**Product**
A six-axis collaborative arm that holds an ultrasound probe over a water tank, with the tool that carries the probe. We sell it from our catalogue to ultrasound research and teaching labs.

**Why**
Labs scan phantoms by hand today, and can't repeat a scan. Staff work beside the tank and aren't robot specialists.

**Targets**
- Payload 2 kg, reach 625 mm, 135°/s at every joint
- Base turns ±270°, elbow folds ±140°
- Repeats a position within ±0.1 mm
- Arm and tool together under 13 kg, so that one person can lift them on to the cart
- Splash protection IP54 for the arm
- Holds its pose when power fails; stops when it meets a person
- Can be led by hand, with its state visible where the hand is

**Scanning**
- Presses the probe on a phantom with up to 5 N and records the force
- Tilts the probe 25° each way about the scanning pose
- Upright, the probe dips 25 mm; nothing else gets wet, and the arm's tool face stays 100 mm above the water
- Probe changed without tools, always the same way round

**Must fit**
- Cart plate: four M6 on a 110 mm circle, two 5 mm pins on a 126 mm circle
- Tool face to ISO 9409-1-50-4-M6, for the labs' own tools
- Probe: 154 mm long, handle 34 x 22 mm, 120 g, 4 mm cable with a fixed plug
- The labs' tracking sensor, 8 mm across and 14 mm long
- Cart controller: 48 V DC, 250 W on average, CAN bus, emergency stop

**Volume and cost**
2,000 a year. Works cost at most €5,000 without the probe.

**Shop**
We mill, turn and grind, cut, bend and weld sheet, and assemble. Regular suppliers print, forge, extrude, cast metals, mould plastics and rubber, cut gears, make springs, populate circuit boards and coat.

The designer's answer:

**What two kilos ask of each joint**

The worst pose is the arm stretched out level with the tool face turned outward. The face then lies 654 mm from the shoulder axis. I estimate 2.55 kg for the upper arm with the elbow drive, 1.6 kg for the forearm and 2.3 kg for everything beyond, each with its drives, and put each mass at its outer end. The shoulder holds 9.81 x (2.55 x 0.28 + 1.6 x 0.505 + 2.3 x 0.63 + 2 x 0.654) = 42 N m. The elbow holds about 19 N m. The first wrist joint carries 2 kg of housings and drives, and 2.3 kg of tool ring, flange and payload at the tool face. It holds 9.81 x (2 x 0.12 + 2.3 x 0.149) = 5.7 N m.

**Two drive sizes, three of each**

One size for all six joints would be simplest, but the large drive's bought parts weigh 0.48 kg more than the small one's. Three large ones in the wrist add 9.81 x 0.48 x (0.505 + 0.505 + 0.625) = 7.7 N m at the shoulder. That makes 50 N m, more than the large drive's 45. So J1 to J3 get a large drive and J4 to J6 a small one.

| | Large | Small |
|---|---|---|
| Motor | 0.6 N m | 0.1 N m |
| Joint, rated | 0.6 x 100 x 0.75 = 45 N m | 0.1 x 100 x 0.7 = 7 N m |
| Joint, peak | 90 N m | 19 N m |
| Reducer, rated / peak | 52 / 107 N m | 7.8 / 28 N m |

A planetary gear is cheaper, but 5 arc minutes of backlash is 0.9 mm at 625 mm. I use strain wave gears of 100 to 1, bought as bare component sets because housed units cost more. At 135°/s the motor turns at 2,250 rpm.

A crossed roller bearing carries each output. On the large one's 47.5 mm roller circle, a 42 N m tilt is a pair of forces of 0.9 kN. These bearings are made to order, so their maker must confirm the rating.

The upper arm and forearm are each held to a large output by eight M5 screws on a 36 mm circle. Tightened to 7 N m, each clamps with about 7 kN, and friction holds 8 x 7 kN x 0.15 x 18 mm = 151 N m, against 107 N m in a hard brake stop.

**Wires that survive two turns**

With the motor electronics in the cart, J1 would have to pass 15 motor wires and 10 brake wires, before any encoder. I put a drive board behind each brake instead. Six wires then pass J1 and J2, and four pass each joint beyond. They run through a thin tube inside the hollow motor shaft, with 130 to 215 mm of free length to twist in. The tube turns with the output, so the wires never touch the fast shaft.

The tube also carries a magnetic ring, which only tells which of its 100 turns the motor is in. An optical ring on the motor shaft does the fine reading. With the large joints' 800 lines it resolves 360 / (800 x 4 x 100) = 0.0011°, or 0.012 mm at 625 mm.

**Links that a screwdriver can get into**

A closed tube resists twist best, but its inside can't be reached to bolt it to the previous output. The upper arm and forearm are therefore open troughs with 3.5 mm walls, diagonal ribs against twist, and a long cover. They lie side by side, so the elbow has room to fold to 156°. There the wrist axis would be 225 x sin 24° = 92 mm from the upper arm's middle, and 14 mm would remain between the housings. That can crush a finger, so the controller stops the elbow at 150°, where 225 x sin 30° − 78 = 34.5 mm remain. It works out the gap from the joint angles, and keeps as much free whichever joint would close it: when J4 swings the wrist toward the upper arm, and when the elbow folds with the wrist already turned in, where it must stop well before 150°. A whole hand caught there still relies on the contact stop.

Milled from solid, the upper arm would start as a block of 367 x 87 x 79 mm, which weighs 6.8 kg. At 2,000 a year I die-cast all six housings in A380 and mill only faces, seats and holes. Cores must draw straight out, and that settles the shoulder. A cast floor above J1 would shut in a room that no core could leave. The floor is instead a turned 6061 hub, bonded into the shoulder over 30 mm of a 76 mm bore. A hard brake stop, about 107 N m, shears that bond by 107,000 / (π x 76² / 2 x 30) = 0.39 MPa. Eight radial screws keep it, hidden under an elastic band.

**Splashes from the tank**

Each turning seam has a rubber lip ring. The long covers and the foot plate close on 1.5 mm foam, squeezed to 1 mm by stops. The three caps have rims that aren't flat, so they get a dispensed foam cord.

**People beside the arm**

Spring-applied brakes on the motor shafts close when the 48 V goes. They hold 0.8 x 100 = 80 N m at the large joints and 20 N m at the small ones. Torque sensors in six joints would feel a touch best, but they would strain the €5,000, so contact is sensed from motor current. The last housing carries a guide button inside a ring of light.

**Keeping everything but the probe dry**

With the probe in line behind the 22 mm force sensor, its face would lie at least 22 + 154 = 176 mm from the tool face, before any room for its cable. Beside the sensor, 85 mm off the axis, the face lies at 156 mm. The price is up to 5 N x 85 mm = 0.43 N m of tilt, only a pair of forces of 13 N on the 34 mm roller circle of J6's bearing.

A hollow ABS hood and leg carry a bracket and a clamping jaw of glass-filled nylon. The bracket is slotted, so the cable goes in sideways despite its plug. It ends 30 mm short of the probe's face. With 5 N and the tool's whole 0.7 kg at the probe's face, 320 mm from J4, that joint needs 2.8 + 2.2 + 1.6 = 6.6 N m.

**Who makes what**

- Turned: motor housings and end shields in 6061; gear housings, shafts and encoder hubs in C45; cable tubes in stainless steel, ground; tool ring and flange in 6061, anodised
- Moulded: covers, caps, hood and leg in ABS; light ring and button in silicone
- Cut flat: foot plate by laser, gaskets by die
- Bought: reducers, motors, brakes, bearings, encoder rings, seals, force sensor, fasteners

**Assembly and service**

Each drive is built on the bench and goes into its link from the seam. At J1 the hub is bolted on first and the shoulder bonded over it; every later link is bolted on through its own open side. Work runs from the foot outward; then come the covers, and last the probe tool. A drive board is reached by taking off a cover, cap or foot plate; for the foot plate, the arm must first be unbolted. The sensor's and tracker's cables hang outside in clips, with loops at wrist and elbow, so they can be changed without opening the arm.

**Check against the brief**

- Payload and reach: the reach is met, 280 + 225 + 120 = 625 mm. The payload isn't shown yet: J4 needs 5.7 of 7 N m, but J2 needs 42 of 45, on estimated masses and efficiency. The links must be weighed and the large drive's lasting torque measured. If it falls short, J2 needs a stronger motor; its reducer allows 52 N m. Only if J4 gives its full 7 N m may the 2 kg sit about 65 mm from the tool face's centre, in any direction.
- Speed: met joint by joint, as a motor at 2,250 rpm gives back 0.6 / 4 x 236 = 35 of the 48 V. All six at rated load would need 3 x (141 + 24) = 495 W from the motors, so the controller slows long moves to stay within 250 W.
- Base and elbow travel: met by the bare arm, ±360° for ±270° and, unless the wrist is turned in, ±150° for ±140°. With the tool's outside cables, the elbow is to be tested and the base misses its ±270°: they have no loop at the base, and that turn winds π x 87 x 270 / 360 = 205 mm round the 87 mm column. They need a loop there that gives at least this much each way. There are no hard stops; software limits the travel and stores the turns.
- Mass: met, 11.7 of 13 kg with the tool, part of it estimated.
- Repeatability, IP54, contact stop and hand guiding: to be tested. The tool itself isn't sealed.
- Visible state: met, 18 lamps light the ring round the guide button.
- Holding without power: met, 80 against 42 N m and 20 against 6.6. A brake stop at speed is estimated at 107 and 29 N m. The reducers' peaks of 107 and 28 N m are for everyday starts and stops. For a rare emergency stop, catalogues allow gear sets of these ratings about 191 and 54 N m, which the sets we buy must match. Freeing a trapped person is missed, as the arm has no brake release of its own. It needs a held button that opens one brake at a time, with the motors dead. The drive boards now cut off motor and brake together, so they must change too. The button's power supply has to be worked out, and the arm sinks unless someone holds it.
- Probe force: met by calculation, before any pull from the outside cables, which has to be measured. Over the tank the phantom pushes up and relieves J4, which then needs at most 2.8 + 2.2 = 5 of 7 N m. A 200 N six-axis sensor records the force; its maker must confirm its error at 5 N.
- Probe tilt: to be tested. The outside cables limit J4 to 45° and J5 to 30° each way, and J6 to between −90° and 60°.
- Dip: met, 30 mm of probe clear of the bracket. At 25 mm the tool face is 131 mm above the water.
- Probe change: met, two thumb screws and a slot that fits one way only.
- Cart plate, tool face, probe, tracking sensor and controller: met, with 6.6 mm holes on 110 mm and 5 mm ones on 126 mm; four M6 and a 6 mm pin hole on 50 mm; a bed for the 34 x 22 mm handle, with a 5 mm cable slot; an 8.2 mm hole for the sensor; and 48 V, CAN and brakes that close when the emergency stop cuts the supply. Whether metal nearby disturbs the electromagnetic sensor is to be tested.
- Cost: not costed. Shared drives, bare gear sets, castings and the missing torque sensors serve it. Before release, quotes for all supplied parts and the cost of our own machining and assembly must be added up against the €5,000.

The model that follows still lacks two changes. The button that opens the brakes, with its drive boards, holds up the arm's release; the cable loop at the base holds up the probe tool's. The model's elbow also turns to 156°, as only the controller stops it at 150°.

design.py (build123d, millimetres) builds the pieces and their assembly, and ends with product, the parts list, where each made piece names the folder of its shop programs. Its other words: bodies: what moves as one, the first standing still; joins: how the copies of a body hold; joints: a tree, each at 0 in the pose drawn; holds_by: the pair that keeps a setting, or hand, or load; stops: copies that meet at the end of a range; couples: gears, screws, belts and cables; followers: pushed along until they touch; cables: drawn only; order: each copy with the way it comes from, and how far; show: about six seconds of the product at work; stands: false if it is held, hung or bolted down; mounted: what a wall, door or bench holds; bends: pressed aside as the other moves; part_of: the larger machine; yearly: how many are made in a year; spec: the ratings, loads, sizes and flows of such a product; drives: what moves each axis; tools: tool points with their payload; unit: two parts of one bought reducer or screw; harnesses: wires and cables with their ends, holds and runs, cut to length. Part 1 of 4:

FILE: design.py
"""Six-axis collaborative arm, 2 kg and 625 mm, with an ultrasound probe tool."""

import math
from functools import cache
from types import SimpleNamespace

from build123d import *


# ---------------------------------------------------------------- Axes
# Links are drawn with the arm straight up: Z along the link, Y along J2, from the plane of J1.
SHOULDER_HEIGHT, UPPER_LENGTH, FORE_LENGTH = 223.4, 280, 225
WRIST_OFFSET, WRIST_LENGTH, FLANGE_REACH = 117.5, 120, 88
FACING = 180  # J1 is at zero where its ticks meet, with the shoulder's barrel pointing away from the cable gland
POSE = (-99, -63.7, -34.4, 3.8, 97.2, -25)
TRAVEL = (360, 180, 156, 360, 360, 360)
SPEED = 135
J2_SEAM, J3_SEAM, J4_SEAM, J5_SEAM, J6_SEAM, SEAM_GAP = 69.5, 44, 60, 63, 45, 1
J1_OUTPUT = 129.5  # height of the first output face

# ---------------------------------------------------------------- Castings
WALL, STOCK, CORE_DRAFT = 3.5, 0.5, 1.5
LEDGE, POST, RIB = 6, 7, 2.6  # seat of a drive, screw post, stiffening rib
SADDLE_REACH, SADDLE_LIFT = 8, 6.5  # from a cable saddle's screw to the wires in its tie
FLOOR_SADDLE = (20.5, SADDLE_REACH)  # the saddle beside the outputs of J4 and J5
BLEND = 8
EDGE_BREAK = 0.4  # on the faced barrels of forearm and wrist housing, by which the arm is guided
MARK_LENGTH, MARK_DEPTH = 7, 0.3  # the ticks by which each joint is set to its home
FOOT_ROWS = [(15, 58.5, 3.6), (22, 56, 3.3), (31, 53.1, 2.98), (42, 50, 2.65), (56, 47.2, 2.35), (72, 45.4, 2.15), (90, 44.5, 2.05), (110, 43.9, 2.01), (122, 43.65, 2), (129.5, 43.5, 2)]  # height, half width, fullness
PLINTH_DRAFT = 0.5
FOOT_PCD, FOOT_POCKET, FOOT_POCKET_TOP, FOOT_SEAT, FOOT_BOSS = 110, 11.5, 66, 15, 17  # each seat is spot-faced for an M6 washer to ISO 7092
FOOT_PIN, FOOT_PIN_DEPTH, FOOT_PIN_PCD = 5, 10, 126  # H7, for a round and a diamond pin in the mounting plate
PLATE_Z, PLATE_T, PLATE_SCREWS, PLATE_PLAY, SOLE_RIM, SOLE_PAD = 0.3, 3, (97, 36), 0.4, 1.5, 12
EARTH_AT = (48.5, 0, 13)
GLAND_Z, GLAND_Y, GLAND_FACE, SUPPLY_CABLE = 12, 56, 19, 6.5
BAND_Z, BAND_H = 130, 7.5
BAND_SEAT, BAND_LIP, BAND_LIP_H, BAND_STRETCH = 85, 86, 1.5, 1
HUB_D, HUB_BORE, HUB_RIM, HUB_COLLAR, HUB_TOP = 76, 56, -3, 8, 27
HUB_SCREW_Z, HUB_PIN_Z, HUB_SCREWS, HUB_SEAT = 3.5, 2.5, 8, HUB_TOP - HUB_RIM + 0.5
COLUMN = 87
BARREL = (86.5, 85.2)  # at the root and at the seam
SHOULDER = SimpleNamespace(d=COLUMN, barrel=(86.2, 85.6), rim=-2, edge=-46, corner=12, posts=[(x, z) for z in (6, -26.5) for x in (-34, 34)], pegs=[(-26.7, 26.7), (26.7, 26.7)])
WRIST = SimpleNamespace(d=67.4, barrel=(66.8, 66.8), rim=-4, edge=-34, corner=7, posts=[(-27.5, -3), (27.5, -3)], pegs=[(-19.9, 19.9), (19.9, 19.9)])
UPPER_Y, UPPER_RIM, UPPER_CROWN = 125.5, 123.5, 27.5
UPPER_POSTS = [(-28, -18), (28, -18), *[(x, z) for z in (62, 140, 252) for x in (-33, 33)]]
UPPER_PEGS = [(0, -38), (0, UPPER_LENGTH + 38), *[(x, z) for z in (45, 220) for x in (-38, 38)]]
UPPER_RIBS, UPPER_RIB_TOP = (62, 140, 218), 123
FORE_RIM, FORE_BACK, FORE_CROWN, FORE_EDGE = -2, 27.5, 28.5, 27
FORE_ENDS = (43.4, 34.8)  # half widths at elbow and wrist
FORE_BARRELS = ((85.8, 85), (68.4, 66.8))
FORE_POSTS = [(0, -33), *[(s * x, z) for x, z in ((32.5, 12), (30, 120), (22, 244.5)) for s in (-1, 1)]]
FORE_PEGS = [(0, FORE_LENGTH + 29.3), *[(s * x, z) for x, z in ((26.8, -26.8), (31, 180)) for s in (-1, 1)]]
FORE_RIBS, FORE_RIB_TOP = (57, 119, 181), -1
UPPER_SADDLES, FORE_SADDLES = UPPER_RIBS[:2], FORE_RIBS[:2]
HAND_D, HAND_TOP_D, HAND_FULL, HAND_TOP, HAND_EDGE, HAND_BLEND = 68.6, 67.6, 2.35, -55.5, 5, 10
HAND_RIM, HAND_END_WALL, HAND_NOTCH, HAND_BARREL = -45.5, 5, 23, (67.6, 66.2)
TONGUE_END, TONGUE_SIDES, TONGUE_CORNERS = 24, (4, 8), (5, 7)
HAND_POSTS = [(-26.3, -3), (26.3, -3), (0, -26.3)]  # under the light ring
HAND_WELL = 4.4  # DIN 974-1 for M2
HAND_PEGS = [(-21, -23.5), (21, -23.5)]

# ---------------------------------------------------------------- Covers
SKIN, COVER_FULL, COVER_SUNK = 2.8, 2.6, 3.5
FOAM, GASKET, STOP_D = 1.5, 1, 5.6  # every cover's seal, free and squeezed down to the stops round its screws
CORD_LIFT = 0.4  # from a casting's rim to the middle of its cap's cord
PEG_D, PEG_TIP, PEG_L = 3.6, 2.6, 4  # the pegs that lead a cover into its casting
WELL, WELL_BOSS, WELL_FLOOR = 5.2, 8, 2.5
CAP_RIPPLES = [(-44, 2, 1), (-29, 4, 2), (-14, 3, 1), (0, 3, 4), (15, 4, 3), (30, 3, 5), (44, 2, 4)]  # each crest: angle from the crown, sway, phase
LONG_RIPPLES = [(-36, 3, 1), (-24, 5, 2), (-11, 4, 1), (1, 4, 3), (13, 5, 4), (25, 4, 3), (36, 3, 4)]
RIPPLE_DEPTH = 1.1
TONGUE_RIPPLES = [(-24, -16, 2), (-11, -12, -3), (2, -16, 3), (15, -12, -2), (27, -16, 2)]  # angle, middle, skew
LID, LIGHT_HALF, LIGHT_WIDTH, LIGHT_DEPTH, LIGHT_FULL = 3, 26.3, 4.6, 1.5, 2.5
LAMP_HALF, LAMP_H, LAMP_GAP, LAMP_ARCS = 25.9, 0.9, 0.5, [(7, 173, 10), (200, 256, 4), (284, 340, 4)]  # between the cap's posts: first and last angle, lamps
GUIDE_W, GUIDE_PLAY, WINDOW_BAR = 2.4, 0.2, 3  # the light guide that reaches down to the lamps, its play in the cap's windows, and the bar between two of these
BUTTON_AF, BUTTON_CORNER, BUTTON_PROUD, KEY_BOARD, KEY_BOARD_SCREWS = 12.5, 1.5, 1.2, 61, 29
BUTTON_GAP, SWITCH_TRAVEL, SWITCH_H = 0.7, 0.3, 2.5  # the squeeze on the key's rim takes 0.5 of the gap
KEY_BOARD_TOP = HAND_TOP + LID + 1 + BUTTON_GAP + SWITCH_H
TOOL_BAND_H, TOOL_BAND_SEAT = 5.5, 66

# ---------------------------------------------------------------- Drives
# A drive's origin is the middle of its output face; it extends toward -Z, and its input plug lies toward +X.
PROUD, PILOT, SHIELD, BOARD_T, DOWEL, RATIO = 2, 1, 4, 1.6, 2.5, 100
MOUNT_SCREWS, REAR_M, REAR_START, BRAKE_M, LEAD_ANGLE, BRAKE_LEAD_ANGLE, LEAD_SLOT = 8, 2.5, 60, 2, 120, 138, 6
BOARD_TURN, BOARD_EARS, BRACKET_T, BRACKET_W = LEAD_ANGLE - 90, 90, 2, 4.6
SLIP, TIGHT, K5, FLAT, END_PLAY = 0.03, 0.02, 0.01, 0.5, 0.2
SEAM_GLAND, SEAM_GROOVE, SEAM_LAND = 1.3, 1.85, 1  # the room of a joint's lip ring across and along, and the land beside it
SEAM_W, SEAM_HEEL, SEAM_LIP = 1.7, 0.6, (0.4, 0.25)  # the ring's width, and the thickness of its heel and of its lip at stem and tip
SEAM_STRETCH, SEAM_PRESS = 0.2, 0.4  # its interference on the diameters of groove and track
SEAM_MIDDLE = SEAM_LAND + SEAM_GROOVE / 2
LEAD_IN, LEAD_IN_ANGLE = 0.5, 30  # at the mouth of each seal's track
LEAD_IN_LENGTH = LEAD_IN / math.tan(math.radians(LEAD_IN_ANGLE))
CUP_SPIGOT, SEAL_W, BRAKE_HUB, PIN, PIN_IN = 3, 3, 4.3, 4, 5
DOWEL_IN, MOTOR_SCREWS, TUBE_COLLAR, LINE_PITCH = 3, 4, 0.7, 0.113
DOWEL_FLOAT = 0.6  # how much longer than wide a dowel's slot is


def drive_size(**sizes):
    """A drive's sizes, with the heights of its faces from the output back."""
    j = SimpleNamespace(**sizes)
    j.flange_top = -j.ring + 2 * PILOT
    j.skirt = j.flange + 0.4
    j.skirt_end = j.flange_top + j.m + 1  # past the heads of the mounting screws
    j.spline_back = -j.ring - j.cup
    j.spline_front = j.spline_back + j.spline_w
    j.wall_back = j.spline_back - 2.2 - j.ball[2]
    j.stack_front = j.wall_back - 1 - j.turns
    j.stack_back = j.stack_front - j.stack
    j.case_back = j.stack_back - j.turns - 1.1 - PILOT
    j.shield_back = j.case_back - SHIELD
    j.brake_back = j.shield_back - j.brake_l
    j.shaft_back = j.brake_back + 2.2
    j.tube_ball_front = j.shaft_back - 0.5
    j.tube_step = j.tube_ball_front - j.tube_ball[2] - 0.5
    j.board_z = j.shield_back - j.standoff
    j.ring_face = j.board_z + 2.3
    j.tube_back = j.board_z - BOARD_T - 1
    j.spline_head = j.spline_back + 11
    j.bearing_head = -j.ring + 6.5
    j.past_seam = j.seat - SEAM_GAP / 2
    j.flat = j.hub / 2 - FLAT
    j.sleeve = j.hub + 4
    j.mount_hole = j.m + 0.2
    j.rated, j.peak = (round(torque * RATIO * j.efficiency, 1) for torque in j.torque)
    return j


LARGE = drive_size(
    name="Large", count=8, boss=44, link_pcd=36, link_m=5, link_screw="Link screw", floor=5.2, cup_m=5, cup_screw=10, cup_floor=4,
    bearing=68, rollers=47.5, ring=13, bearing_pcd=60, seat=17, flange=81.6, body=70.3, mount_pcd=75, m=3,
    teeth=50.8, cup=28.8, cup_boss=32, cup_bore=16, cup_pcd=24, cup_dowels=27, spline=70, spline_w=7.5, spline_pcd=62, spline_screws=16, pilot=55,
    motor_screw=45, lines=800, hub=19, shaft_bore=16, tube=14, tube_ball=(15, 21, 4), seal=21,
    case=69.6, rear_pcd=65, stator=60, stack=12, turns=3.5, air=43, gap=0.6, rotor_bore=33, rim=1.8, ball=(20, 27, 4), lead=27.5,
    brake=46, brake_l=12, brake_pcd=40, rings=(24, 33), standoff=19, board=58, board_flat=24,
    bus_plug=(17.75, 9.5), motor_plug=(0, -17.75), brake_plug=(-12.5, -20), plug_top=17.5, bracket=21,
    reducer="strain wave reducer, high-torque hollow cup component set 20, 100 to 1, 52 N m, 107 at peak",
    motor="frameless torque motor 60 x 12, bore 33, 48 V, 0.6 N m at 4 A, 1.2 N m at peak",
    stopper="spring-applied brake 0.8 N m, 48 V 7 W, bore 19, 46 x 12",
    torque=(0.6, 1.2), efficiency=0.75, amps=4, phase_wire="AWG20", leads=(55, 32, 14),
    grams=dict(outer=125, inner=135, spline=95, cup=56, cam=84, stack=47, windings=104, rotor=65, brake=95, disc=11, hub=5, ball=6, tube_ball=4))
SMALL = drive_size(
    name="Small", count=6, boss=31, link_pcd=25, link_m=3, link_screw="Screw M3x8", floor=3.5, cup_m=4, cup_screw=10, cup_floor=3.5,
    bearing=51, rollers=34, ring=11, bearing_pcd=44.5, seat=14, flange=63.2, body=52, mount_pcd=57, m=2.5,
    teeth=35.56, cup=24.5, cup_boss=23, cup_bore=11, cup_pcd=17, cup_dowels=18.5, spline=50, spline_w=6, spline_pcd=44, spline_screws=6, pilot=38.5,
    motor_screw=40, lines=700, hub=14, shaft_bore=11, tube=9, tube_ball=(10, 15, 4), seal=14,
    case=51, rear_pcd=45, stator=40, stack=8, turns=3.6, air=25.5, gap=0.4, rotor_bore=17, rim=1.5, ball=(15, 21, 4), lead=22,
    brake=36, brake_l=10, brake_pcd=31, rings=(20, 28), standoff=17, board=47.5, board_flat=19.5,
    bus_plug=(17, 5), motor_plug=(0, -15.25), brake_plug=(-10, -15.75), key_plug=(-8.5, 16.25), plug_top=10, bracket=14,
    reducer="strain wave reducer, hollow cup component set 14, 100 to 1, 7.8 N m, 28 at peak",
    motor="frameless torque motor 40 x 8, bore 17, 48 V, 0.1 N m at 0.7 A, 0.27 N m at peak",
    stopper="spring-applied brake 0.2 N m, 48 V 4 W, bore 14, 36 x 10",
    torque=(0.1, 0.27), efficiency=0.7, amps=0.7, phase_wire="AWG24", leads=(39, 32, 12),
    grams=dict(outer=62, inner=58, spline=45, cup=18, cam=27, stack=18, windings=43, rotor=22, brake=48, disc=6, hub=3, ball=4, tube_ball=2))
SIZES = (LARGE, LARGE, LARGE, SMALL, SMALL, SMALL)

# ---------------------------------------------------------------- Tool ring and flange, from the output face of J6
FLANGE_FACE = FLANGE_REACH - J6_SEAM - SMALL.past_seam
FLANGE_D, FLANGE_STEP, FLANGE_PCD, FLANGE_RECESS, FLANGE_PIN, FLANGE_THREAD = 63, 7, 50, 31.5, 6, (7.6, 8.8)  # ISO 9409-1-50-4-M6
RING_END = FLANGE_FACE - FLANGE_STEP
RING_BORE, RING_PILOT, RING_SEAT, RING_PCD, RING_SCREWS, RING_SINK = 48, 60.5, RING_END - 3.3, 55, 8, 5
RING_DOWEL = (0, RING_PCD / 2)
RING_EDGE, RING_MARK = 2, TOOL_BAND_H - SMALL.seat + SEAM_GAP
SOCKET_Z, SOCKET_FLAT, SOCKET_FLAT_FROM, SOCKET_RUN_OUT = 13.5, 32, 7.5, 3
TOOL_BOARD_D, TOOL_BOARD_PCD, TOOL_BOARD_START, TOOL_BOARD_LIFT = 46, 39, 45, 5
TIE_X, TIE_PITCH, TIE_HOLE = 12, 6.5, 3  # the bus is tied to the tool board between two holes

# ---------------------------------------------------------------- Probe tool, from the flange face; its front is -Y
BOX_W, BOX_FRONT, BOX_BACK, BOX_TOP, BOX_SPLIT, BOX_CORNER = 92.6, -42.5, 48, -35, 39.5, 9
BOX_DRAFT = 0.6  # for the moulds, like the seam between hood and leg
BOX_WALL, BOX_DECK, BOX_WELL, BOX_NOTCH = 2.5, 3, 69.6, 18
BOX_ROOT = BOX_WALL / 2  # the radius of the inside corners between walls
SOCKET_WAY = 16  # lets the tubular key for M8 connectors reach the knurl of the socket's cap, or of a plug
LEG_X, LEG_BACK, LEG_END = 10, 5, 112
LEG_POSTS = [(-21, -21), (-21, 21), (30, 9.5), (9, 5), (5.5, -9), (5.5, -31)]
GRIP_X, GRIP_W, GRIP_OUT, GRIP_TOP, GRIP_END = 23, 24, 9, -31, 109
SENSOR_D, SENSOR_H, SENSOR_SEAT, SENSOR_PCD, SENSOR_WAY, SENSOR_WAY_ANGLE = 66, 22, 6, 36, 47, 135
SENSOR_PINS = [(-28, 0), (28, 0)]
SLEEVE_D, SLEEVE_HEAD, SLEEVE_HEAD_H = 6, 8, 0.8  # the metal sleeves through which plastic is bolted
TRACKER, TRACKER_IN = Pos(-BOX_W / 2, -25, -8) * Rot(0, -90, 0), 11
PROBE_X, PROBE_Y, PROBE_W, PROBE_T, PROBE_HEAD = 84, -15, 34, 22, 37
PROBE_TOP, PROBE_NECK, PROBE_END = 2, 50, 156
CLAMP_T, CLAMP_OUT, CLAMP_SPINE, COLLAR_Z, COLLAR_H, EYE_Z = 30, 76, 65.6, 116, 10, 36
KNOB_X, KNOB_Z, KNOB_D, JAW_T, JAW_Z = 59.5, (53, 90), 24, 4.3, (46, 108)
CABLE_GAP, INSERT_HEAD = 5, 7.5
PAD, PAD_SQUEEZE, PAD_Z, PROBE_WAIST = (38, 4, 3), 0.6, 85, 1  # the jaw's pad lies in the probe's finger grip
PAD_AT = Pos(CLAMP_OUT - 1, PROBE_Y - PROBE_T / 2 + PROBE_WAIST + PAD_SQUEEZE - PAD[2], PAD_Z) * Location(Plane.ZX)
CLIP_EYE = 4.2
CLAMP_SCREWS_Z, CLAMP_WALL, CLAMP_ACCESS = (14, 28, 66, 102), 3, 8.5  # behind the probe

# ---------------------------------------------------------------- Threads and screws
PITCH = {2: 0.4, 2.5: 0.45, 3: 0.5, 4: 0.7, 5: 0.8, 6: 1, 8: 1, 12: 1.5}
CLEAR = {2: 2.4, 2.5: 2.9, 3: 3.4, 4: 4.5, 5: 5.5, 6: 6.6}
HEAD = {2: (3.8, 1.5), 2.5: (4.5, 2), 3: (5.5, 2.5), 4: (7, 3), 5: (8.5, 4), 6: (10, 5)}  # ISO 4762: head and key
THREAD_DEPTH, MOUNT_DEPTH, DOWEL_DEPTH, SINK_D, SPLINE_WELL = 6.5, 7.5, 3.5, 6.9, 5.9  # the gear housings' walls leave no room for wells to DIN 974
SUNK = (SINK_D - 2.24 * 3) / 2  # how far an M3 head to ISO 10642 lies below the face
UP, DOWN = (Align.CENTER, Align.CENTER, Align.MIN), (Align.CENTER, Align.CENTER, Align.MAX)

# ---------------------------------------------------------------- Where links and drives lie
ELBOW_Z = SHOULDER_HEIGHT + UPPER_LENGTH
WRIST_Z = ELBOW_Z + FORE_LENGTH
HAND_Z = WRIST_Z + WRIST_LENGTH
AXES = ((0, 0, 1), (0, 1, 0), (0, 1, 0), (0, 1, 0), (0, 0, 1), (0, 1, 0))
DRIVE_HOME = [Location(Plane(origin, x_dir=plug, z_dir=out)) for origin, plug, out in (
    ((0, 0, J1_OUTPUT), (0, -1, 0), (0, 0, 1)),
    ((0, J2_SEAM + LARGE.past_seam, SHOULDER_HEIGHT), (0, 0, -1), (0, 1, 0)),
    ((0, J3_SEAM - LARGE.past_seam, ELBOW_Z), (0, 0, -1), (0, -1, 0)),
    ((0, J4_SEAM + SMALL.past_seam, WRIST_Z), (0, 0, -1), (0, 1, 0)),
    ((0, WRIST_OFFSET, WRIST_Z + J5_SEAM + SMALL.past_seam), (0, -1, 0), (0, 0, 1)),
    ((0, WRIST_OFFSET + J6_SEAM + SMALL.past_seam, HAND_Z), (0, 0, -1), (0, 1, 0)))]
LINK_HOME = [Rot(0, 0, -FACING), Pos(0, 0, SHOULDER_HEIGHT), Pos(0, 0, SHOULDER_HEIGHT), Pos(0, 0, ELBOW_Z),
             Pos(0, WRIST_OFFSET, WRIST_Z) * Rot(180, 0, 0), Pos(0, WRIST_OFFSET, HAND_Z), DRIVE_HOME[5]]
TURNED = [Rot(0, 0, FACING)]
for home, axis, angle in zip(DRIVE_HOME, AXES, POSE):
    TURNED.append(TURNED[-1] * Pos(home.position) * Location((0, 0, 0), axis, angle) * Pos(-home.position))
LINK = [turn * home for turn, home in zip(TURNED, LINK_HOME)]
STATOR = [turn * home for turn, home in zip(TURNED, DRIVE_HOME)]
OUTPUT = [turn * home for turn, home in zip(TURNED[1:], DRIVE_HOME)]
HOUSED = [link.inverse() * home for link, home in zip(LINK_HOME, DRIVE_HOME)]  # each drive in the link that houses it
DRIVEN = [link.inverse() * home for link, home in zip(LINK_HOME[1:], DRIVE_HOME)]  # and in the link that it turns
TOOL = LINK[6] * Pos(0, 0, FLANGE_FACE) * Rot(0, 0, -90)


# ================================================================ Shared shapes
def polar(d, angle):
    return d / 2 * math.cos(math.radians(angle)), d / 2 * math.sin(math.radians(angle))


def circle_of(d, count, start=0):
    """The places on a bolt circle."""
    return [polar(d, start + 360 * k / count) for k in range(count)]


def corners_of(width, depth):
    return [(x * width / 2, y * depth / 2) for x, y in ((1, 1), (-1, 1), (-1, -1), (1, -1))]


def mount_circle(j):
    return circle_of(j.mount_pcd, MOUNT_SCREWS, 180 / MOUNT_SCREWS)


def link_dowel(j):
    return polar(j.link_pcd, 180 / j.count)


def spline_circle(j):
    """The circular spline's screws, which lie between those of the output bearing."""
    return circle_of(j.spline_pcd, j.spline_screws, 180 / j.count - 180 / j.spline_screws)


def spline_dowel(j):
    return polar(j.spline_pcd, 90)


def motor_circle(j):
    """The long screws that draw the motor on to the gear."""
    return circle_of(j.rear_pcd, MOTOR_SCREWS, 180 / MOTOR_SCREWS)


def facing_y(x, y, z, way):
    """A place whose Z looks along +Y or -Y."""
    return Pos(x, y, z) * Rot(-90 * way, 0, 0)


def radial(d, angle, z):
    """A place on a cylinder whose Z looks outward."""
    return Rot(0, 0, angle) * Pos(d / 2, 0, z) * Rot(0, 90, 0)


def hub_screw_places(d):
    return [radial(d, 360 * (k + 0.5) / HUB_SCREWS, HUB_SCREW_Z) for k in range(HUB_SCREWS)]


def drafted(depth):
    """What a core gains in radius over its depth."""
    return depth * math.tan(math.radians(CORE_DRAFT))


def chamfered(profile):
    """Radius and height of each corner of a turned profile, given as (diameter, z) or (diameter, z, chamfer)."""
    corners, points = [Vector(p[0] / 2, p[1]) for p in profile], []
    for k, (corner, given) in enumerate(zip(corners, profile)):
        sides = (corners[k - 1], corners[(k + 1) % len(corners)])
        points += [corner + (side - corner).normalized() * given[2] for side in sides] if len(given) > 2 else [corner]
    return [(p.X, p.Y) for p in points]


def half_section(profile):
    with BuildSketch(Plane.XZ) as section:
        with BuildLine():
            Polyline(*chamfered(profile), close=True)
        make_face()
    return section.sketch


def rod(a, b, d, end_d=None, seam=(0, 0, 1)):
    """A cylinder or cone from a to b."""
    way = Vector(b) - Vector(a)
    plane = Plane(a, x_dir=seam if abs(way.normalized().Z) < 0.9 else (0, -1, 0), z_dir=way)
    return Solid.make_cylinder(d / 2, way.length, plane) if end_d in (None, d) else Solid.make_cone(d / 2, end_d / 2, way.length, plane)


@cache
def tapped(m, depth=THREAD_DEPTH, drilled=None):
    """A tapped hole below z = 0, with its tap drill's run-out and point."""
    core, drilled = m - PITCH[m], drilled or depth + 2 * PITCH[m]
    with BuildPart() as hole:
        revolve(half_section([(0, 0), (m, 0), (m, -depth), (core, -depth), (core, -drilled), (0, -drilled - 0.18 * core)]), Axis.Z)
    return hole.part


def reamed(d, depth):
    """A blind dowel hole below z = 0, with its drill's run-out and point."""
    with BuildPart() as hole:
        revolve(half_section([(0, 0), (d, 0), (d, -depth - 0.6), (0, -depth - 0.6 - 0.18 * d)]), Axis.Z)
    return hole.part


def dowel_slot(spot, width, z0, z1):
    """A slot that points to the axis: its dowel only clocks the piece, and leaves the centring to the pilot."""
    with BuildPart() as slot:
        with BuildSketch(Plane((*spot, z0), x_dir=spot)):
            SlotCenterToCenter(DOWEL_FLOAT, width)
        extrude(amount=z1 - z0)
    return slot.part


def countersink():
    """For an M3 screw to ISO 10642."""
    with BuildPart() as hole:
        revolve(half_section([(0, 2), (SINK_D, 2), (SINK_D, 0), (CLEAR[3], (CLEAR[3] - SINK_D) / 2), (CLEAR[3], -5), (0, -5)]), Axis.Z)
    return hole.part


def home_mark(at, along):
    """A V-groove that runs from a seam along the +X flank of a barrel."""
    with BuildPart() as mark:
        with BuildSketch(Plane(at, x_dir=(1, 0, 0), z_dir=along).offset(-SEAM_GAP)):
            with Locations((1 - MARK_DEPTH, 0)):
                RegularPolygon(1, 4)
        extrude(amount=MARK_LENGTH + SEAM_GAP)
    return mark.part


def capsule(d, z0, z1, y=0):
    with BuildPart() as body:
        with BuildSketch(Plane.YZ):
            with Locations((y, (z0 + z1) / 2)):
                SlotCenterToCenter(z1 - z0, d, rotation=90)
                Rectangle(d, z1 - z0 + 2 * d, align=(Align.MAX, Align.CENTER), mode=Mode.INTERSECT)
        revolve(axis=Axis((0, y, 0), (0, 0, 1)))
    return body.part.solid()


def blended(body, branch, radius=BLEND):
    """Two bodies, with a fillet all round where they meet."""
    both = body.fuse(branch).solid()
    crotch = [e for e in both.edges() if all(s.shell().distance_to(e @ t) < 1e-3 for s in (branch, body) for t in (0.3, 0.7))]
    return both.fillet(radius, crotch).solid()


def swell(angle, full):
    """A point of a unit superellipse: fullness 2 is a circle, 4 a rounded square."""
    s, c = math.sin(math.radians(angle)), math.cos(math.radians(angle))
    r = (abs(s) ** full + abs(c) ** full) ** (-1 / full)
    return r * s, r * c


def squircle(z, half, full, plane=Plane.XY):
    points = [plane.from_local_coords((half * x, half * y, z)) for x, y in (swell(a, full) for a in range(0, 360, 15))]
    return Face(Wire([Edge.make_spline(points, periodic=True, parameters=list(range(len(points) + 1)))]))


def crown(z, half, depth, full, y, crests, dip):
    """A cover's section: half a superellipse standing on y, with a hollow between each two crests."""
    def point(angle, sunk=0):
        u, v = swell(angle, full)
        k = 1 - sunk / math.hypot(u * half, v * depth)
        return Vector(k * u * half, y + k * v * depth, z)

    marks, edges = [-90, *crests, 90], []
    for k, (a, b) in enumerate(zip(marks, marks[1:])):
        hollow = 0 < k < len(crests)
        steps = 3 if hollow else 5 if crests else 12
        shares = [i / steps for i in range(steps + 1)]
        edges.append(Edge.make_spline([point(a + (b - a) * t, hollow * dip * 6.75 * t * (1 - t) ** 2) for t in shares], parameters=shares))
    return Wire([*edges, Edge.make_line(point(90), point(-90))])


def hump(z0, z1, halves, depth, full, y, ripples=(), square_start=False):
    """A cover's body along Z, round at its ends; ripples wander along the crown and fade toward the ends."""
    end = [(math.cos(t), math.sin(t), (1 - math.cos(t) ** COVER_FULL) ** (1 / COVER_FULL)) for t in map(math.radians, (2, 8, 16, 26, 37, 49, 62, 76))]
    steps = round((z1 - z0) / (7 if square_start else 16))
    rows = [] if square_start else [(z0 - halves[0] * c, halves[0] * s, depth * h) for c, s, h in end]
    rows += [(z0 + (z1 - z0) * k / steps, halves[0] + (halves[1] - halves[0]) * k / steps, depth) for k in range(steps + 1)]
    rows += [(z1 + halves[1] * c, halves[1] * s, depth * h) for c, s, h in reversed(end)]
    first, last, sections = z0 if square_start else z0 - halves[0] / 2, z1 + 0.95 * halves[1], []
    for z, half, deep in rows:
        share = min(max((z - first) / (last - first), 0), 1)
        crests = [angle + sway * math.sin(2 * math.pi * share + phase) for angle, sway, phase in ripples]
        sections.append(crown(z, half, deep, full, y, crests, RIPPLE_DEPTH * min(1, 1.6 * math.sin(math.pi * share)) ** 2))
    return Solid.make_loft(sections)


@cache
def post(d, tail, length, draft=CORE_DRAFT):
    """A screw post that grows toward -Z, with a web along +X to the nearest wall."""
    with BuildPart() as body:
        for z, grow in ((0, 0), (-length, 2 * length * math.tan(math.radians(draft)))):
            with BuildSketch(Plane.XY.offset(z)):
                Circle((d + grow) / 2)
                Rectangle(20, tail + grow, align=(Align.MIN, Align.CENTER))
        loft(ruled=True)
    return body.part


def post_places(posts, y, way, length=None):
    """Posts at a rim, each with its web toward the wall beside it or round the link's end."""
    beyond = lambda z: z - min(max(z, 0), length) if length else 0
    return [Location(Plane((x, y, z), x_dir=(x, 0, beyond(z)), z_dir=(0, way, 0))) for x, z in posts]


def cross_rib(ribs, half):
    """Two diagonal ribs that keep an open link from twisting, with a post for a cable saddle where they cross."""
    lean = math.degrees(math.atan2((ribs[1] - ribs[0]) / 2, half))
    with BuildPart() as rib:
        for side in (-1, 1):
            with BuildSketch(Plane.XY.offset(-1)):
                Rectangle(1.4 * COLUMN, RIB, rotation=side * lean)
            extrude(amount=-44, taper=-1)
        Cone(3.4, 2.8, 45, align=DOWN)
    return rib.part


def skirt_core(j):
    """The cast recess with which a link covers the drive that turns it."""
    mouth, inner = -j.seat - 2, -PROUD + 0.6
    with BuildPart() as core:
        revolve(half_section([(0, mouth), (j.skirt - 0.3, mouth), (j.skirt - 0.9, j.skirt_end), (j.bearing + 7, inner), (0, inner)]), Axis.Z)
    return core.part


def ledge_core(j):
    """The cast hole in the ledge on which a drive sits."""
    return rod((0, 0, -j.seat + 1), (0, 0, -j.seat - LEDGE - 1), j.body - 2 * STOCK, j.body - 2 * STOCK - 0.5)


def ribbed_core(j, depth):
    """A drive's room cored from the seam, with a rib under each screw and under the dowel."""
    mouth = Plane.XY.offset(-j.seat + 1)
    with BuildPart() as core:
        with BuildSketch(mouth):
            Circle(j.flange / 2 - 1.2)
        extrude(amount=-depth, taper=CORE_DRAFT)
        with Locations(*[Location(mouth) * Rot(0, 0, a) * Pos(j.mount_pcd / 2, 0, 0.1) for a in (0, *[360 * (k + 0.5) / MOUNT_SCREWS for k in range(MOUNT_SCREWS)])]):
            add(post(5.6, 5.6, depth + 1, 1), mode=Mode.SUBTRACT)
    return core.part


def seat_cuts(j, depth):
    """What is machined where a link houses a drive: end face, bore H7, threads and dowel hole."""
    with BuildPart() as cuts:
        revolve(half_section([(0, -j.seat + 2), (j.skirt, -j.seat + 2), (j.skirt, -j.seat), (j.body, -j.seat, 0.3), (j.body, -j.seat - depth), (0, -j.seat - depth)]), Axis.Z)
        with Locations((0, 0, -j.seat)):
            with Locations(*mount_circle(j)):
                add(tapped(j.m, MOUNT_DEPTH))
            with Locations(polar(j.mount_pcd, 0)):
                add(reamed(DOWEL - TIGHT, DOWEL_DEPTH))
    return cuts.part


def output_cuts(j):
    """What is machined where a link is bolted to an output: the seal's track, pilot H7, screw holes, dowel hole and cable way."""
    through, mouth = 2 * j.floor + 1, -j.seat + SEAM_GAP
    with BuildPart() as cuts:
        revolve(half_section([(0, mouth), (j.skirt + 2 * LEAD_IN, mouth), (j.skirt, mouth + LEAD_IN_LENGTH), (j.skirt, j.skirt_end), (j.boss + 1.8, j.skirt_end),
                              (j.boss + 1.8, -PROUD), (j.boss, -PROUD + 0.9), (j.boss, 0), (j.tube + 4, 0), (j.tube + 4, through / 2), (0, through / 2)]), Axis.Z)
        with PolarLocations(j.link_pcd / 2, j.count):
            Cylinder(CLEAR[j.link_m] / 2, through)
        with Locations(link_dowel(j)):
            Cylinder((DOWEL + TIGHT) / 2, through)
    return cuts.part


def saddle_thread():
    """Through the floor of a wrist housing."""
    return rod((*FLOOR_SADDLE, -PROUD), (*FLOOR_SADDLE, SMALL.floor + 0.5), 2.5)


def seam_cut(j):
    """The gap at a seam, to which both links are faced."""
    return rod((0, 0, -j.seat), (0, 0, -j.seat + SEAM_GAP), j.flange + 11)


def edge_break(d, face, way):
    """What the chamfer mill takes off the rim of a barrel whose end face looks along way, +Z or -Z."""
    with BuildPart() as cut:
        revolve(half_section([(d - 4 * EDGE_BREAK, face + way * EDGE_BREAK), (d + 2 * EDGE_BREAK, face + way * EDGE_BREAK), (d + 2 * EDGE_BREAK, face - 2 * way * EDGE_BREAK)]), Axis.Z)
    return cut.part


def seam_groove(j, top):
    """For a joint's lip ring, in a flange whose upper face lies at top."""
    root, z = j.skirt - 2 * SEAM_GLAND, top - SEAM_LAND
    return [(root, z - SEAM_GROOVE), (j.skirt, z - SEAM_GROOVE), (j.skirt, z), (root, z)]


# ================================================================ Foot
FOOT_LEDGE, FOOT_TOP, SOLE_LEDGE = J1_OUTPUT - LARGE.seat, BAND_Z - SEAM_GAP, PLATE_Z + PLATE_T + GASKET


def sole_outline(play=0):
    """The rebate for the foot plate and its gasket, which passes inside the bolts and the gland"""
    _, half, full = FOOT_ROWS[0]
    edge = lambda angle: tuple((half - SOLE_RIM - play) * v for v in swell(-angle, full))
    with BuildSketch() as outline:
        with BuildLine():
            for a in range(0, 360, 30):
                ThreePointArc(edge(a - 15), edge(a), edge(a + 15))
        make_face()
        with PolarLocations(FOOT_PCD / 2 + 10, 4, 45):
            SlotCenterToCenter(20, SOLE_PAD + 2 * play, mode=Mode.SUBTRACT)
        with Locations((0, GLAND_Y - SOLE_RIM + SOLE_PAD)):
            Circle(SOLE_PAD + play, mode=Mode.SUBTRACT)
    return outline.sketch


def foot_room():
    """The foot's inside, open below."""
    _, half, full = FOOT_ROWS[0]
    rows = [(-1, half - WALL - 0.5, full), *[(z, h - WALL - 0.9, n) for z, h, n in FOOT_ROWS[1:-4]], (86, 39.8, 2.04), (FOOT_LEDGE - LEDGE, 39.2, 2)]
    with BuildPart() as room:
        loft([squircle(*row) for row in rows], ruled=True)
        with Locations(Pos(0, 0, -1.5) * Rot(180, 0, 0)):
            with PolarLocations(FOOT_PCD / 2, 4, 45):
                add(post(FOOT_BOSS, FOOT_BOSS, 80, 1), mode=Mode.SUBTRACT)
        with Locations(*[Plane(at, x_dir=(at[0], 0, 0), z_dir=(0, 0, -1)) for at in (EARTH_AT, *[(x, y, SOLE_LEDGE) for x, y in corners_of(*PLATE_SCREWS)])]):
            add(post(POST, RIB + 1, 55), mode=Mode.SUBTRACT)
        with BuildSketch(Plane.XY.offset(SOLE_LEDGE)):
            with Locations((0, GLAND_Y)):
                Rectangle(GLAND_FACE + 2, 10)
        extrude(amount=35, taper=-CORE_DRAFT, mode=Mode.SUBTRACT)
    return room.part


@cache
def foot_casting():
    (_, half, full), top = FOOT_ROWS[0], FOOT_ROWS[-1][0]
    with BuildPart() as foot:
        loft([squircle(*row) for row in FOOT_ROWS])
        loft([squircle(-STOCK, half + PLINTH_DRAFT, full), squircle(*FOOT_ROWS[0])], ruled=True)
        add(foot_room(), mode=Mode.SUBTRACT)
        extrude(Pos(0, 0, -STOCK) * sole_outline(), amount=SOLE_LEDGE + STOCK, dir=(0, 0, 1), taper=CORE_DRAFT, mode=Mode.SUBTRACT)
        with Locations(*[(x, y, SOLE_LEDGE) for x, y in corners_of(*PLATE_SCREWS)]):
            Cylinder(STOP_D / 2, GASKET, align=DOWN)
        add(rod((0, 0, FOOT_LEDGE + STOCK), (0, 0, top + 1), LARGE.skirt - 0.9, LARGE.skirt - 0.3), mode=Mode.SUBTRACT)
        add(Rot(0, 0, FACING) * home_mark((COLUMN / 2, 0, top), (0, 0, -1)), mode=Mode.SUBTRACT)
        add(HOUSED[0] * ledge_core(LARGE), mode=Mode.SUBTRACT)
        with PolarLocations(FOOT_PCD / 2, 4, 45):
            add(rod((0, 0, FOOT_SEAT + STOCK), (0, 0, FOOT_POCKET_TOP), FOOT_POCKET + 0.1, FOOT_POCKET + 1.9), mode=Mode.SUBTRACT)
            add(rod((0, 0, -STOCK), (0, 0, FOOT_SEAT + STOCK), CLEAR[6] - 1.8, CLEAR[6] - 2 * STOCK), mode=Mode.SUBTRACT)
        with PolarLocations(FOOT_PIN_PCD / 2, 4, 45):  # every corner is cored, and two are reamed
            add(rod((0, 0, -STOCK), (0, 0, FOOT_PIN_DEPTH), FOOT_PIN - 0.7, FOOT_PIN - 1.3), mode=Mode.SUBTRACT)
    return foot.part


def make_foot():
    """The sole is faced and left bare, and is the datum for the seat of J1."""
    with BuildPart() as foot:
        add(foot_casting())
        split(bisect_by=Plane.XY)
        split(bisect_by=Plane.XY.offset(FOOT_TOP), keep=Keep.BOTTOM)
        add(HOUSED[0] * seat_cuts(LARGE, LEDGE + 1), mode=Mode.SUBTRACT)
        revolve(half_section([(0, FOOT_LEDGE), (LARGE.skirt, FOOT_LEDGE), (LARGE.skirt, FOOT_TOP - LEAD_IN_LENGTH), (LARGE.skirt + 2 * LEAD_IN, FOOT_TOP), (0, FOOT_TOP)]), Axis.Z, mode=Mode.SUBTRACT)
        with PolarLocations(FOOT_PCD / 2, 4, 45):
            Cylinder(CLEAR[6] / 2, FOOT_SEAT + 1, align=UP, mode=Mode.SUBTRACT)
            add(rod((0, 0, FOOT_SEAT), (0, 0, FOOT_SEAT + 1), FOOT_POCKET), mode=Mode.SUBTRACT)
        with PolarLocations(FOOT_PIN_PCD / 2, 2, 45):
            add(reamed(FOOT_PIN, FOOT_PIN_DEPTH), rotation=(180, 0, 0), mode=Mode.SUBTRACT)
        with Locations(EARTH_AT):
            add(tapped(3, MOUNT_DEPTH), rotation=(180, 0, 0), mode=Mode.SUBTRACT)
        with Locations(*[(x, y, PLATE_Z + PLATE_T) for x, y in corners_of(*PLATE_SCREWS)]):
            add(tapped(3, MOUNT_DEPTH), rotation=(180, 0, 0), mode=Mode.SUBTRACT)
        with Locations(facing_y(0, GLAND_Y, GLAND_Z, 1)):  # M12 x 1.5 for the gland
            Cylinder(GLAND_FACE / 2, 6, align=UP, mode=Mode.SUBTRACT)
            Cylinder(6, 8, align=DOWN, mode=Mode.SUBTRACT)
    return foot.part


def foot_plate_blank():
    with BuildPart() as blank:
        extrude(sole_outline(PLATE_PLAY), amount=PLATE_T, dir=(0, 0, 1))
    return blank.part


def make_foot_plate():
    with BuildPart() as plate:
        add(foot_plate_blank())
        with GridLocations(*PLATE_SCREWS, 2, 2):
            add(countersink(), rotation=(180, 0, 0), mode=Mode.SUBTRACT)
    return plate.part


def make_foot_gasket():
    with BuildPart() as seal:
        extrude(sole_outline(PLATE_PLAY), amount=FOAM, dir=(0, 0, 1))
        with GridLocations(*PLATE_SCREWS, 2, 2):
            Hole(STOP_D / 2 + 0.2)
    return seal.part


def hub_profile():
    j, spigot, under = LARGE, HUB_D - SLIP, HUB_RIM - 4
    return [(j.tube + 4, 0), (j.boss, 0), (j.boss, -PROUD + 0.6, 0.3), (j.bearing + 1.5, -PROUD + 0.6), (j.bearing + 1.5, under, 0.5), (j.flange, under, 0.3), (j.flange, HUB_RIM, 0.3),
            (spigot, HUB_RIM), (spigot, HUB_TOP, 0.8), (HUB_D - 2 * WALL, HUB_TOP, 0.5), (HUB_D - 2 * WALL, HUB_COLLAR, 2), (HUB_BORE, HUB_COLLAR, 0.5), (HUB_BORE, j.floor, 1), (j.tube + 4, j.floor, 0.5)]


def make_shoulder_hub():
    """Its long spigot is bonded into the shoulder, clocked by a pin and kept by the radial screws
    For service it stays in the shoulder: a key reaches its eight link screws through the cap's opening once J2 is out."""
    with BuildPart() as hub:
        revolve(half_section(hub_profile()), Axis.Z)
        revolve(half_section(seam_groove(LARGE, HUB_RIM)), Axis.Z, mode=Mode.SUBTRACT)
        with PolarLocations(LARGE.link_pcd / 2, LARGE.count):
            Hole(CLEAR[LARGE.link_m] / 2)
        with Locations(link_dowel(LARGE)):
            Hole((DOWEL + TIGHT) / 2)
        with Locations(*hub_screw_places(HUB_D)):
            add(tapped(3, MOUNT_DEPTH), mode=Mode.SUBTRACT)
        add(radial(HUB_D, 0, HUB_PIN_Z) * reamed(PIN - TIGHT, PIN_IN), mode=Mode.SUBTRACT)
    return hub.part


def make_base_band():
    """An elastic ring, stretched over the lip into the groove in which the shoulder's screws lie."""
    seat, lip = BAND_SEAT - BAND_STRETCH, BAND_LIP - BAND_STRETCH
    with BuildPart() as band:
        revolve(half_section([(lip, 0), (COLUMN, 0), (COLUMN - 0.2, BAND_H), (seat - 0.2, BAND_H), (seat, BAND_LIP_H), (lip, BAND_LIP_H)]), Axis.Z)
    return band.part


# ================================================================ Shoulder and first wrist housing
SHOULDER_BORE, WRIST_BORE, HAND_BORE, FORE_BORE = 59, 54, 25, 62  # how deep each drive's bore is machined


def cap_opening(e, play=0):
    """The corner of a knee-shaped housing that its cap takes up."""
    with BuildPart() as opening:
        with BuildSketch(Plane.YZ) as side:
            Polygon((e.rim - play, e.edge + play), (e.rim - play, e.d), (-e.d, e.d), (-e.d, e.edge + play - drafted(e.d)), align=None)
            fillet(side.vertices().sort_by_distance((0, e.rim, e.edge))[0], e.corner - play)
        extrude(amount=e.d, both=True)
    return opening.part


def knee(e, leg, barrel):
    """A leg along -Z and a barrel along +Y, blended, with the cap's corner cut away."""
    with BuildPart() as body:
        add(blended(capsule(e.d, -leg - 10, 0), rod((0, 0, 0), (0, barrel, 0), *e.barrel, seam=(0, 0, -1))))
        split(bisect_by=Plane.XY.offset(-leg))
        add(cap_opening(e), mode=Mode.SUBTRACT)
    return body.part


def cap_pocket(e, depth):
    """The room just behind a cap's rim."""
    half = e.d / 2 - WALL - 0.9
    with BuildPart() as pocket:
        with BuildSketch(Plane.XZ.offset(e.d / 2)):
            grow = drafted(e.d / 2 + e.rim)
            with Locations((0, e.edge / 2 + 0.5)):
                Rectangle(2 * (half + grow), -e.edge - 1)
        extrude(amount=-(e.d / 2 + e.rim + depth), taper=CORE_DRAFT)
    return pocket.part


SHOULDER_LEG, HUB_NOTCH = SHOULDER_HEIGHT - J1_OUTPUT - HUB_RIM, HUB_PIN_Z - HUB_RIM + PIN / 2 + 0.5


@cache
def shoulder_cores():
    """The rooms that are cored from the cap's side and from below."""
    e, ledge = SHOULDER, J2_SEAM - SEAM_GAP / 2 - LEDGE
    upper, lower = post_places(e.posts[:2], e.rim - 4, -1), post_places(e.posts[2:], e.rim - 4, -1)
    with BuildPart() as barrel:
        add(rod((0, ledge, 0), (0, e.rim - 3, 0), 76.4, 79.6))
        add(cap_pocket(e, 11))
        with Locations(*upper, *lower):
            add(post(POST - 1, POST - 1, 75, 1), mode=Mode.SUBTRACT)
    with BuildPart() as leg:
        add(rod((0, 0, -SHOULDER_LEG - 1), (0, 0, -5), HUB_D - 2 * STOCK, HUB_D - 4))
        with Locations(*lower):
            add(post(POST - 1, POST - 1, 15, 1), mode=Mode.SUBTRACT)
    return barrel.part, leg.part, HOUSED[1] * ledge_core(LARGE)


@cache
def shoulder_casting():
    low, lip = -SHOULDER_LEG - 1, BAND_Z - SHOULDER_HEIGHT
    groove, top = lip + BAND_LIP_H, lip + BAND_H
    with BuildPart() as shoulder:
        add(knee(SHOULDER, SHOULDER_LEG + STOCK, J2_SEAM))
        revolve(half_section([(LARGE.flange, low), (COLUMN + 2, low), (COLUMN + 2, top + 0.1), (BAND_SEAT, top), (BAND_SEAT, groove), (BAND_LIP, groove), (BAND_LIP, lip), (LARGE.flange, lip)]), Axis.Z, mode=Mode.SUBTRACT)
        add([home_mark((COLUMN / 2, 0, top), (0, 0, 1)), home_mark((SHOULDER.barrel[1] / 2, J2_SEAM, 0), (0, -1, 0))], mode=Mode.SUBTRACT)
        for core in shoulder_cores():
            add(core, mode=Mode.SUBTRACT)
    return shoulder.part


def make_shoulder():
    with BuildPart() as shoulder:
        add(shoulder_casting())
        with Locations(HOUSED[1]):
            add(seam_cut(LARGE), mode=Mode.SUBTRACT)
            add(seat_cuts(LARGE, SHOULDER_BORE), mode=Mode.SUBTRACT)
        low, high = -SHOULDER_LEG, -SHOULDER_LEG + HUB_SEAT
        revolve(half_section([(0, low - 1), (COLUMN, low - 1), (COLUMN, low), (HUB_D, low, 0.5), (HUB_D, high), (0, high)]), Axis.Z, mode=Mode.SUBTRACT)
        with Locations(*[DRIVEN[0] * at for at in hub_screw_places(BAND_SEAT)]):
            add(countersink(), mode=Mode.SUBTRACT)
        with Locations(DRIVEN[0] * Pos(HUB_D / 2, 0, HUB_RIM)):  # the notch for the hub's pin
            Box(COLUMN - HUB_D, PIN, HUB_NOTCH, align=UP, mode=Mode.SUBTRACT)
        with Locations(*post_places(SHOULDER.posts, SHOULDER.rim, -1)):
            add(tapped(2.5), mode=Mode.SUBTRACT)
    return shoulder.part


@cache
def wrist_cores():
    """The rooms that are cored from the cap's side, from the J5 seam and from the J4 seam."""
    e, floor = WRIST, DRIVEN[3].position.Y - SMALL.floor
    with BuildPart() as barrel:
        add(rod((0, floor, 0), (0, -e.d / 2, 0), 58, 61.6))
        with Locations(*post_places(e.posts, e.rim - 4, -1)):
            add(post(POST - 1.5, POST - 1.5, 50, 1), mode=Mode.SUBTRACT)
    return barrel.part, HOUSED[4] * ribbed_core(SMALL, WRIST_BORE - 1), DRIVEN[3] * skirt_core(SMALL)


@cache
def wrist_casting():
    with BuildPart() as housing:
        add(knee(WRIST, J5_SEAM, WRIST_OFFSET - J4_SEAM))
        add([home_mark((WRIST.d / 2, 0, -J5_SEAM), (0, 0, 1)), home_mark((WRIST.barrel[1] / 2, WRIST_OFFSET - J4_SEAM, 0), (0, -1, 0))], mode=Mode.SUBTRACT)
        for core in wrist_cores():
            add(core, mode=Mode.SUBTRACT)
    return housing.part


def make_wrist_housing():
    with BuildPart() as housing:
        add(wrist_casting())
        with Locations(DRIVEN[3], HOUSED[4]):
            add(seam_cut(SMALL), mode=Mode.SUBTRACT)
        with Locations(DRIVEN[3]):
            add([output_cuts(SMALL), saddle_thread()], mode=Mode.SUBTRACT)
        add(HOUSED[4] * seat_cuts(SMALL, WRIST_BORE), mode=Mode.SUBTRACT)
        add([DRIVEN[3] * edge_break(WRIST.barrel[1], SEAM_GAP - SMALL.seat, -1), HOUSED[4] * edge_break(WRIST.d, -SMALL.seat, 1)], mode=Mode.SUBTRACT)
        with Locations(*post_places(WRIST.posts, WRIST.rim, -1)):
            add(tapped(2.5), mode=Mode.SUBTRACT)
    return housing.part


@cache
def screw_well():
    """A cover screw's well and hole, rising from the cover's rim at z = 0."""
    with BuildPart() as well:
        revolve(half_section([(0, -2 * GASKET), (CLEAR[2.5], -2 * GASKET), (CLEAR[2.5], WELL_FLOOR), (WELL, WELL_FLOOR), (WELL + 0.9, 40), (0, 40)]), Axis.Z)
    return well.part


def cover_feet(posts, pegs, rim, way):
    """What stands out from the rim of a cover that looks along way: a stop at each screw, and the pegs"""
    return [*[rod((x, rim, z), (x, rim - way * GASKET, z), STOP_D) for x, z in posts], *[rod((x, rim, z), (x, rim - way * PEG_L, z), PEG_D, PEG_TIP) for x, z in pegs]]


def cap_body(e):
    """A cap's outside, which runs on a little past its edge."""
    r = e.d / 2
    return hump(e.edge - 3, 0, (r - 0.1, r - 0.1), -r, 2, 0, CAP_RIPPLES, square_start=True)

def knee_cap(e):
    r = e.d / 2
    with BuildPart() as room:
        add(hump(e.edge - 4, 0, (r - SKIN, r - SKIN), SKIN - r, 2, 0, square_start=True))
        with Locations(*post_places(e.posts, 1, 1)):
            add(post(WELL_BOSS, SKIN, 45, 0.7), mode=Mode.SUBTRACT)
        with Locations(*[Plane((x, 1, z), x_dir=(x, 0, z), z_dir=(0, 1, 0)) for x, z in e.pegs]):
            add(post(PEG_D, SKIN, 45, 0.7), mode=Mode.SUBTRACT)
    with BuildPart() as cap:
        add(cap_body(e))
        add(cap_opening(e, GASKET), mode=Mode.INTERSECT)
        add(room.part, mode=Mode.SUBTRACT)
        add(cover_feet(e.posts, e.pegs, e.rim - GASKET, -1))
        with Locations(*post_places(e.posts, e.rim - GASKET, -1)):
            add(screw_well(), mode=Mode.SUBTRACT)
    return cap.part


def cord_round(body, opening):
    """A cord of foam, dispensed on a cap's rim along the line on which its opening cuts the body"""
    line = Wire(body.shell().intersect(opening.shell()).edges())
    marks = [line @ (k / 160) for k in range(160)]
    ways = [ahead - behind for behind, ahead in zip(marks[-1:] + marks, marks[1:] + marks[:1])]
    planes = [Plane(mark, x_dir=way.cross(Vector(0, -1, 1)), z_dir=way) for mark, way in zip(marks, ways)]
    with BuildPart() as cord:
        add(Solid.make_loft([Wire.make_circle(FOAM / 2, plane) for plane in [*planes, planes[0].offset(-0.05)]], ruled=True))
    return cord.part


def make_cap_cord(e):
    return cord_round(capsule(e.d - SKIN, -e.d, 0), cap_opening(e, CORD_LIFT))


def make_shoulder_cap():
    return knee_cap(SHOULDER)


def make_wrist_cap():
    return knee_cap(WRIST)


# ================================================================ Upper arm and forearm
@cache
def upper_arm_casting():
    floor, ledge = DRIVEN[1].position.Y + LARGE.floor, J3_SEAM + SEAM_GAP / 2 + LEDGE
    tube = capsule(COLUMN, 0, UPPER_LENGTH, UPPER_Y)
    for z, seam in ((0, -1), (UPPER_LENGTH, 1)):
        tube = blended(tube, rod((0, UPPER_Y, z), (0, J3_SEAM, z), BARREL[0], BARREL[1] - 0.2, seam=(0, 0, seam)))
    with BuildPart() as room:
        add(capsule(COLUMN - 2 * WALL, 0, UPPER_LENGTH, UPPER_Y))
        add(rod((0, floor - 1, 0), (0, UPPER_Y, 0), 77.4, 79.4, seam=(0, 0, -1)))
        add(rod((0, ledge, UPPER_LENGTH), (0, UPPER_Y, UPPER_LENGTH), 76.4, 79.4))
        add(rod((0, floor, 0), (0, floor - 8, 0), 82, 84), mode=Mode.SUBTRACT)
        with Locations(*post_places(UPPER_POSTS, UPPER_RIM + 1, 1, UPPER_LENGTH)):
            add(post(POST, RIB + 1, 45), mode=Mode.SUBTRACT)
        with Locations(*[facing_y(0, UPPER_RIB_TOP, z, 1) for z in UPPER_RIBS]):
            add(cross_rib(UPPER_RIBS, COLUMN / 2 - 2), mode=Mode.SUBTRACT)
    with BuildPart() as arm:
        add(tube)
        split(bisect_by=Plane.XZ.offset(-UPPER_RIM))
        add(rod((0, J2_SEAM, 0), (0, 0, 0), COLUMN + 10), mode=Mode.SUBTRACT)
        add(room.part, mode=Mode.SUBTRACT)
        add(DRIVEN[1] * skirt_core(LARGE), mode=Mode.SUBTRACT)
        add(HOUSED[2] * ledge_core(LARGE), mode=Mode.SUBTRACT)
        add([home_mark((BARREL[1] / 2 + 0.15, J2_SEAM, 0), (0, 1, 0)), home_mark((BARREL[1] / 2 - 0.1, J3_SEAM, UPPER_LENGTH), (0, 1, 0))], mode=Mode.SUBTRACT)
    return arm.part


def make_upper_arm():
    with BuildPart() as arm:
        add(upper_arm_casting())
        with Locations(DRIVEN[1], HOUSED[2]):
            add(seam_cut(LARGE), mode=Mode.SUBTRACT)
        add(DRIVEN[1] * output_cuts(LARGE), mode=Mode.SUBTRACT)
        add(HOUSED[2] * seat_cuts(LARGE, LEDGE + 1), mode=Mode.SUBTRACT)
        with Locations(*post_places(UPPER_POSTS, UPPER_RIM, 1), *[facing_y(0, UPPER_RIB_TOP, z, 1) for z in UPPER_SADDLES]):
            add(tapped(2.5), mode=Mode.SUBTRACT)
    return arm.part


def link_outline(halves, length, y):
    """Two round ends and their tangents, on a plane across Y."""
    (a, b), s = halves, (halves[0] - halves[1]) / length
    c = math.sqrt(1 - s * s)
    with BuildSketch(Plane((0, y, 0), x_dir=(0, 0, 1), z_dir=(0, 1, 0))) as outline:
        with BuildLine():
            ThreePointArc((a * s, a * c), (-a, 0), (a * s, -a * c))
            Line((a * s, -a * c), (length + b * s, -b * c))
            ThreePointArc((length + b * s, -b * c), (length + b, 0), (length + b * s, b * c))
            Line((length + b * s, b * c), (a * s, a * c))
        make_face()
    return outline.sketch


def trough(wall):
    start = FORE_RIM - 4
    with BuildPart() as body:
        extrude(link_outline([half - wall for half in FORE_ENDS], FORE_LENGTH, start), amount=FORE_BACK - wall - start, dir=(0, 1, 0), taper=CORE_DRAFT)
        fillet(body.edges().group_by(Axis.Y)[-1], FORE_EDGE - wall)
    return body.part.solid()


@cache
def forearm_casting():
    floor, ledge = DRIVEN[2].position.Y - LARGE.floor, J4_SEAM - SEAM_GAP / 2 - LEDGE
    shell = blended(trough(0), rod((0, 0, 0), (0, J3_SEAM, 0), *FORE_BARRELS[0], seam=(0, 0, -1)))
    shell = blended(shell, rod((0, 0, FORE_LENGTH), (0, J4_SEAM, FORE_LENGTH), *FORE_BARRELS[1]))
    with BuildPart() as room:
        add(trough(WALL))
        add(rod((0, floor + 2, 0), (0, FORE_RIM - 1, 0), 77.2, 78.8, seam=(0, 0, -1)))
        add(rod((0, ledge, FORE_LENGTH), (0, FORE_RIM - 1, FORE_LENGTH), 58.8, 61.6))
        add(rod((0, floor, 0), (0, floor + 4, 0), 80, 84), mode=Mode.SUBTRACT)
        with Locations(*post_places(FORE_POSTS, FORE_RIM - 1.5, -1, FORE_LENGTH)):
            add(post(POST - 1, RIB + 1, 60, 1), mode=Mode.SUBTRACT)
        with Locations(*[facing_y(0, FORE_RIB_TOP, z, -1) for z in FORE_RIBS]):
            add(cross_rib(FORE_RIBS, sum(FORE_ENDS) / 2), mode=Mode.SUBTRACT)
    with BuildPart() as arm:
        add(shell)
        split(bisect_by=Plane.XZ.offset(-FORE_RIM), keep=Keep.BOTTOM)
        add(room.part, mode=Mode.SUBTRACT)
        add(DRIVEN[2] * skirt_core(LARGE), mode=Mode.SUBTRACT)
        add(HOUSED[3] * ledge_core(SMALL), mode=Mode.SUBTRACT)
        add([home_mark((barrel[1] / 2, y, z), (0, -1, 0)) for barrel, y, z in zip(FORE_BARRELS, (J3_SEAM, J4_SEAM), (0, FORE_LENGTH))], mode=Mode.SUBTRACT)
    return arm.part


def make_forearm():
    with BuildPart() as arm:
        add(forearm_casting())
        add([DRIVEN[2] * seam_cut(LARGE), HOUSED[3] * seam_cut(SMALL)], mode=Mode.SUBTRACT)
        add(DRIVEN[2] * output_cuts(LARGE), mode=Mode.SUBTRACT)
        add(HOUSED[3] * seat_cuts(SMALL, FORE_BORE), mode=Mode.SUBTRACT)
        add([DRIVEN[2] * edge_break(FORE_BARRELS[0][1], SEAM_GAP - LARGE.seat, -1), HOUSED[3] * edge_break(FORE_BARRELS[1][1], -SMALL.seat, 1)], mode=Mode.SUBTRACT)
        with Locations(*post_places(FORE_POSTS, FORE_RIM, -1, FORE_LENGTH), *[facing_y(0, FORE_RIB_TOP, z, -1) for z in FORE_SADDLES]):
            add(tapped(2.5), mode=Mode.SUBTRACT)
    return arm.part


def long_cover(halves, length, rim, height, way, posts, pegs):
    """A rippled cover whose rim lies on the gasket and whose crown looks along way."""
    rim += way * GASKET
    root, depth = rim - way * COVER_SUNK, height + COVER_SUNK
    with BuildPart() as room:
        add(hump(0, length, [half - SKIN for half in halves], way * (depth - SKIN), COVER_FULL, root))
        with Locations(*post_places(posts, root - way, -way, length)):
            add(post(WELL_BOSS, SKIN, 45, 0.7), mode=Mode.SUBTRACT)
        with Locations(*post_places(pegs, root - way, -way, length)):
            add(post(PEG_D, 0.6 * SKIN, 45, 0.7), mode=Mode.SUBTRACT)
    with BuildPart() as cover:
        add(hump(0, length, halves, way * depth, COVER_FULL, root, LONG_RIPPLES))
        split(bisect_by=Plane((0, rim, 0), z_dir=(0, way, 0)))
        add(room.part, mode=Mode.SUBTRACT)
        add(cover_feet(posts, pegs, rim, way))
        with Locations(*post_places(posts, rim, way, length)):
            add(screw_well(), mode=Mode.SUBTRACT)
    return cover.part
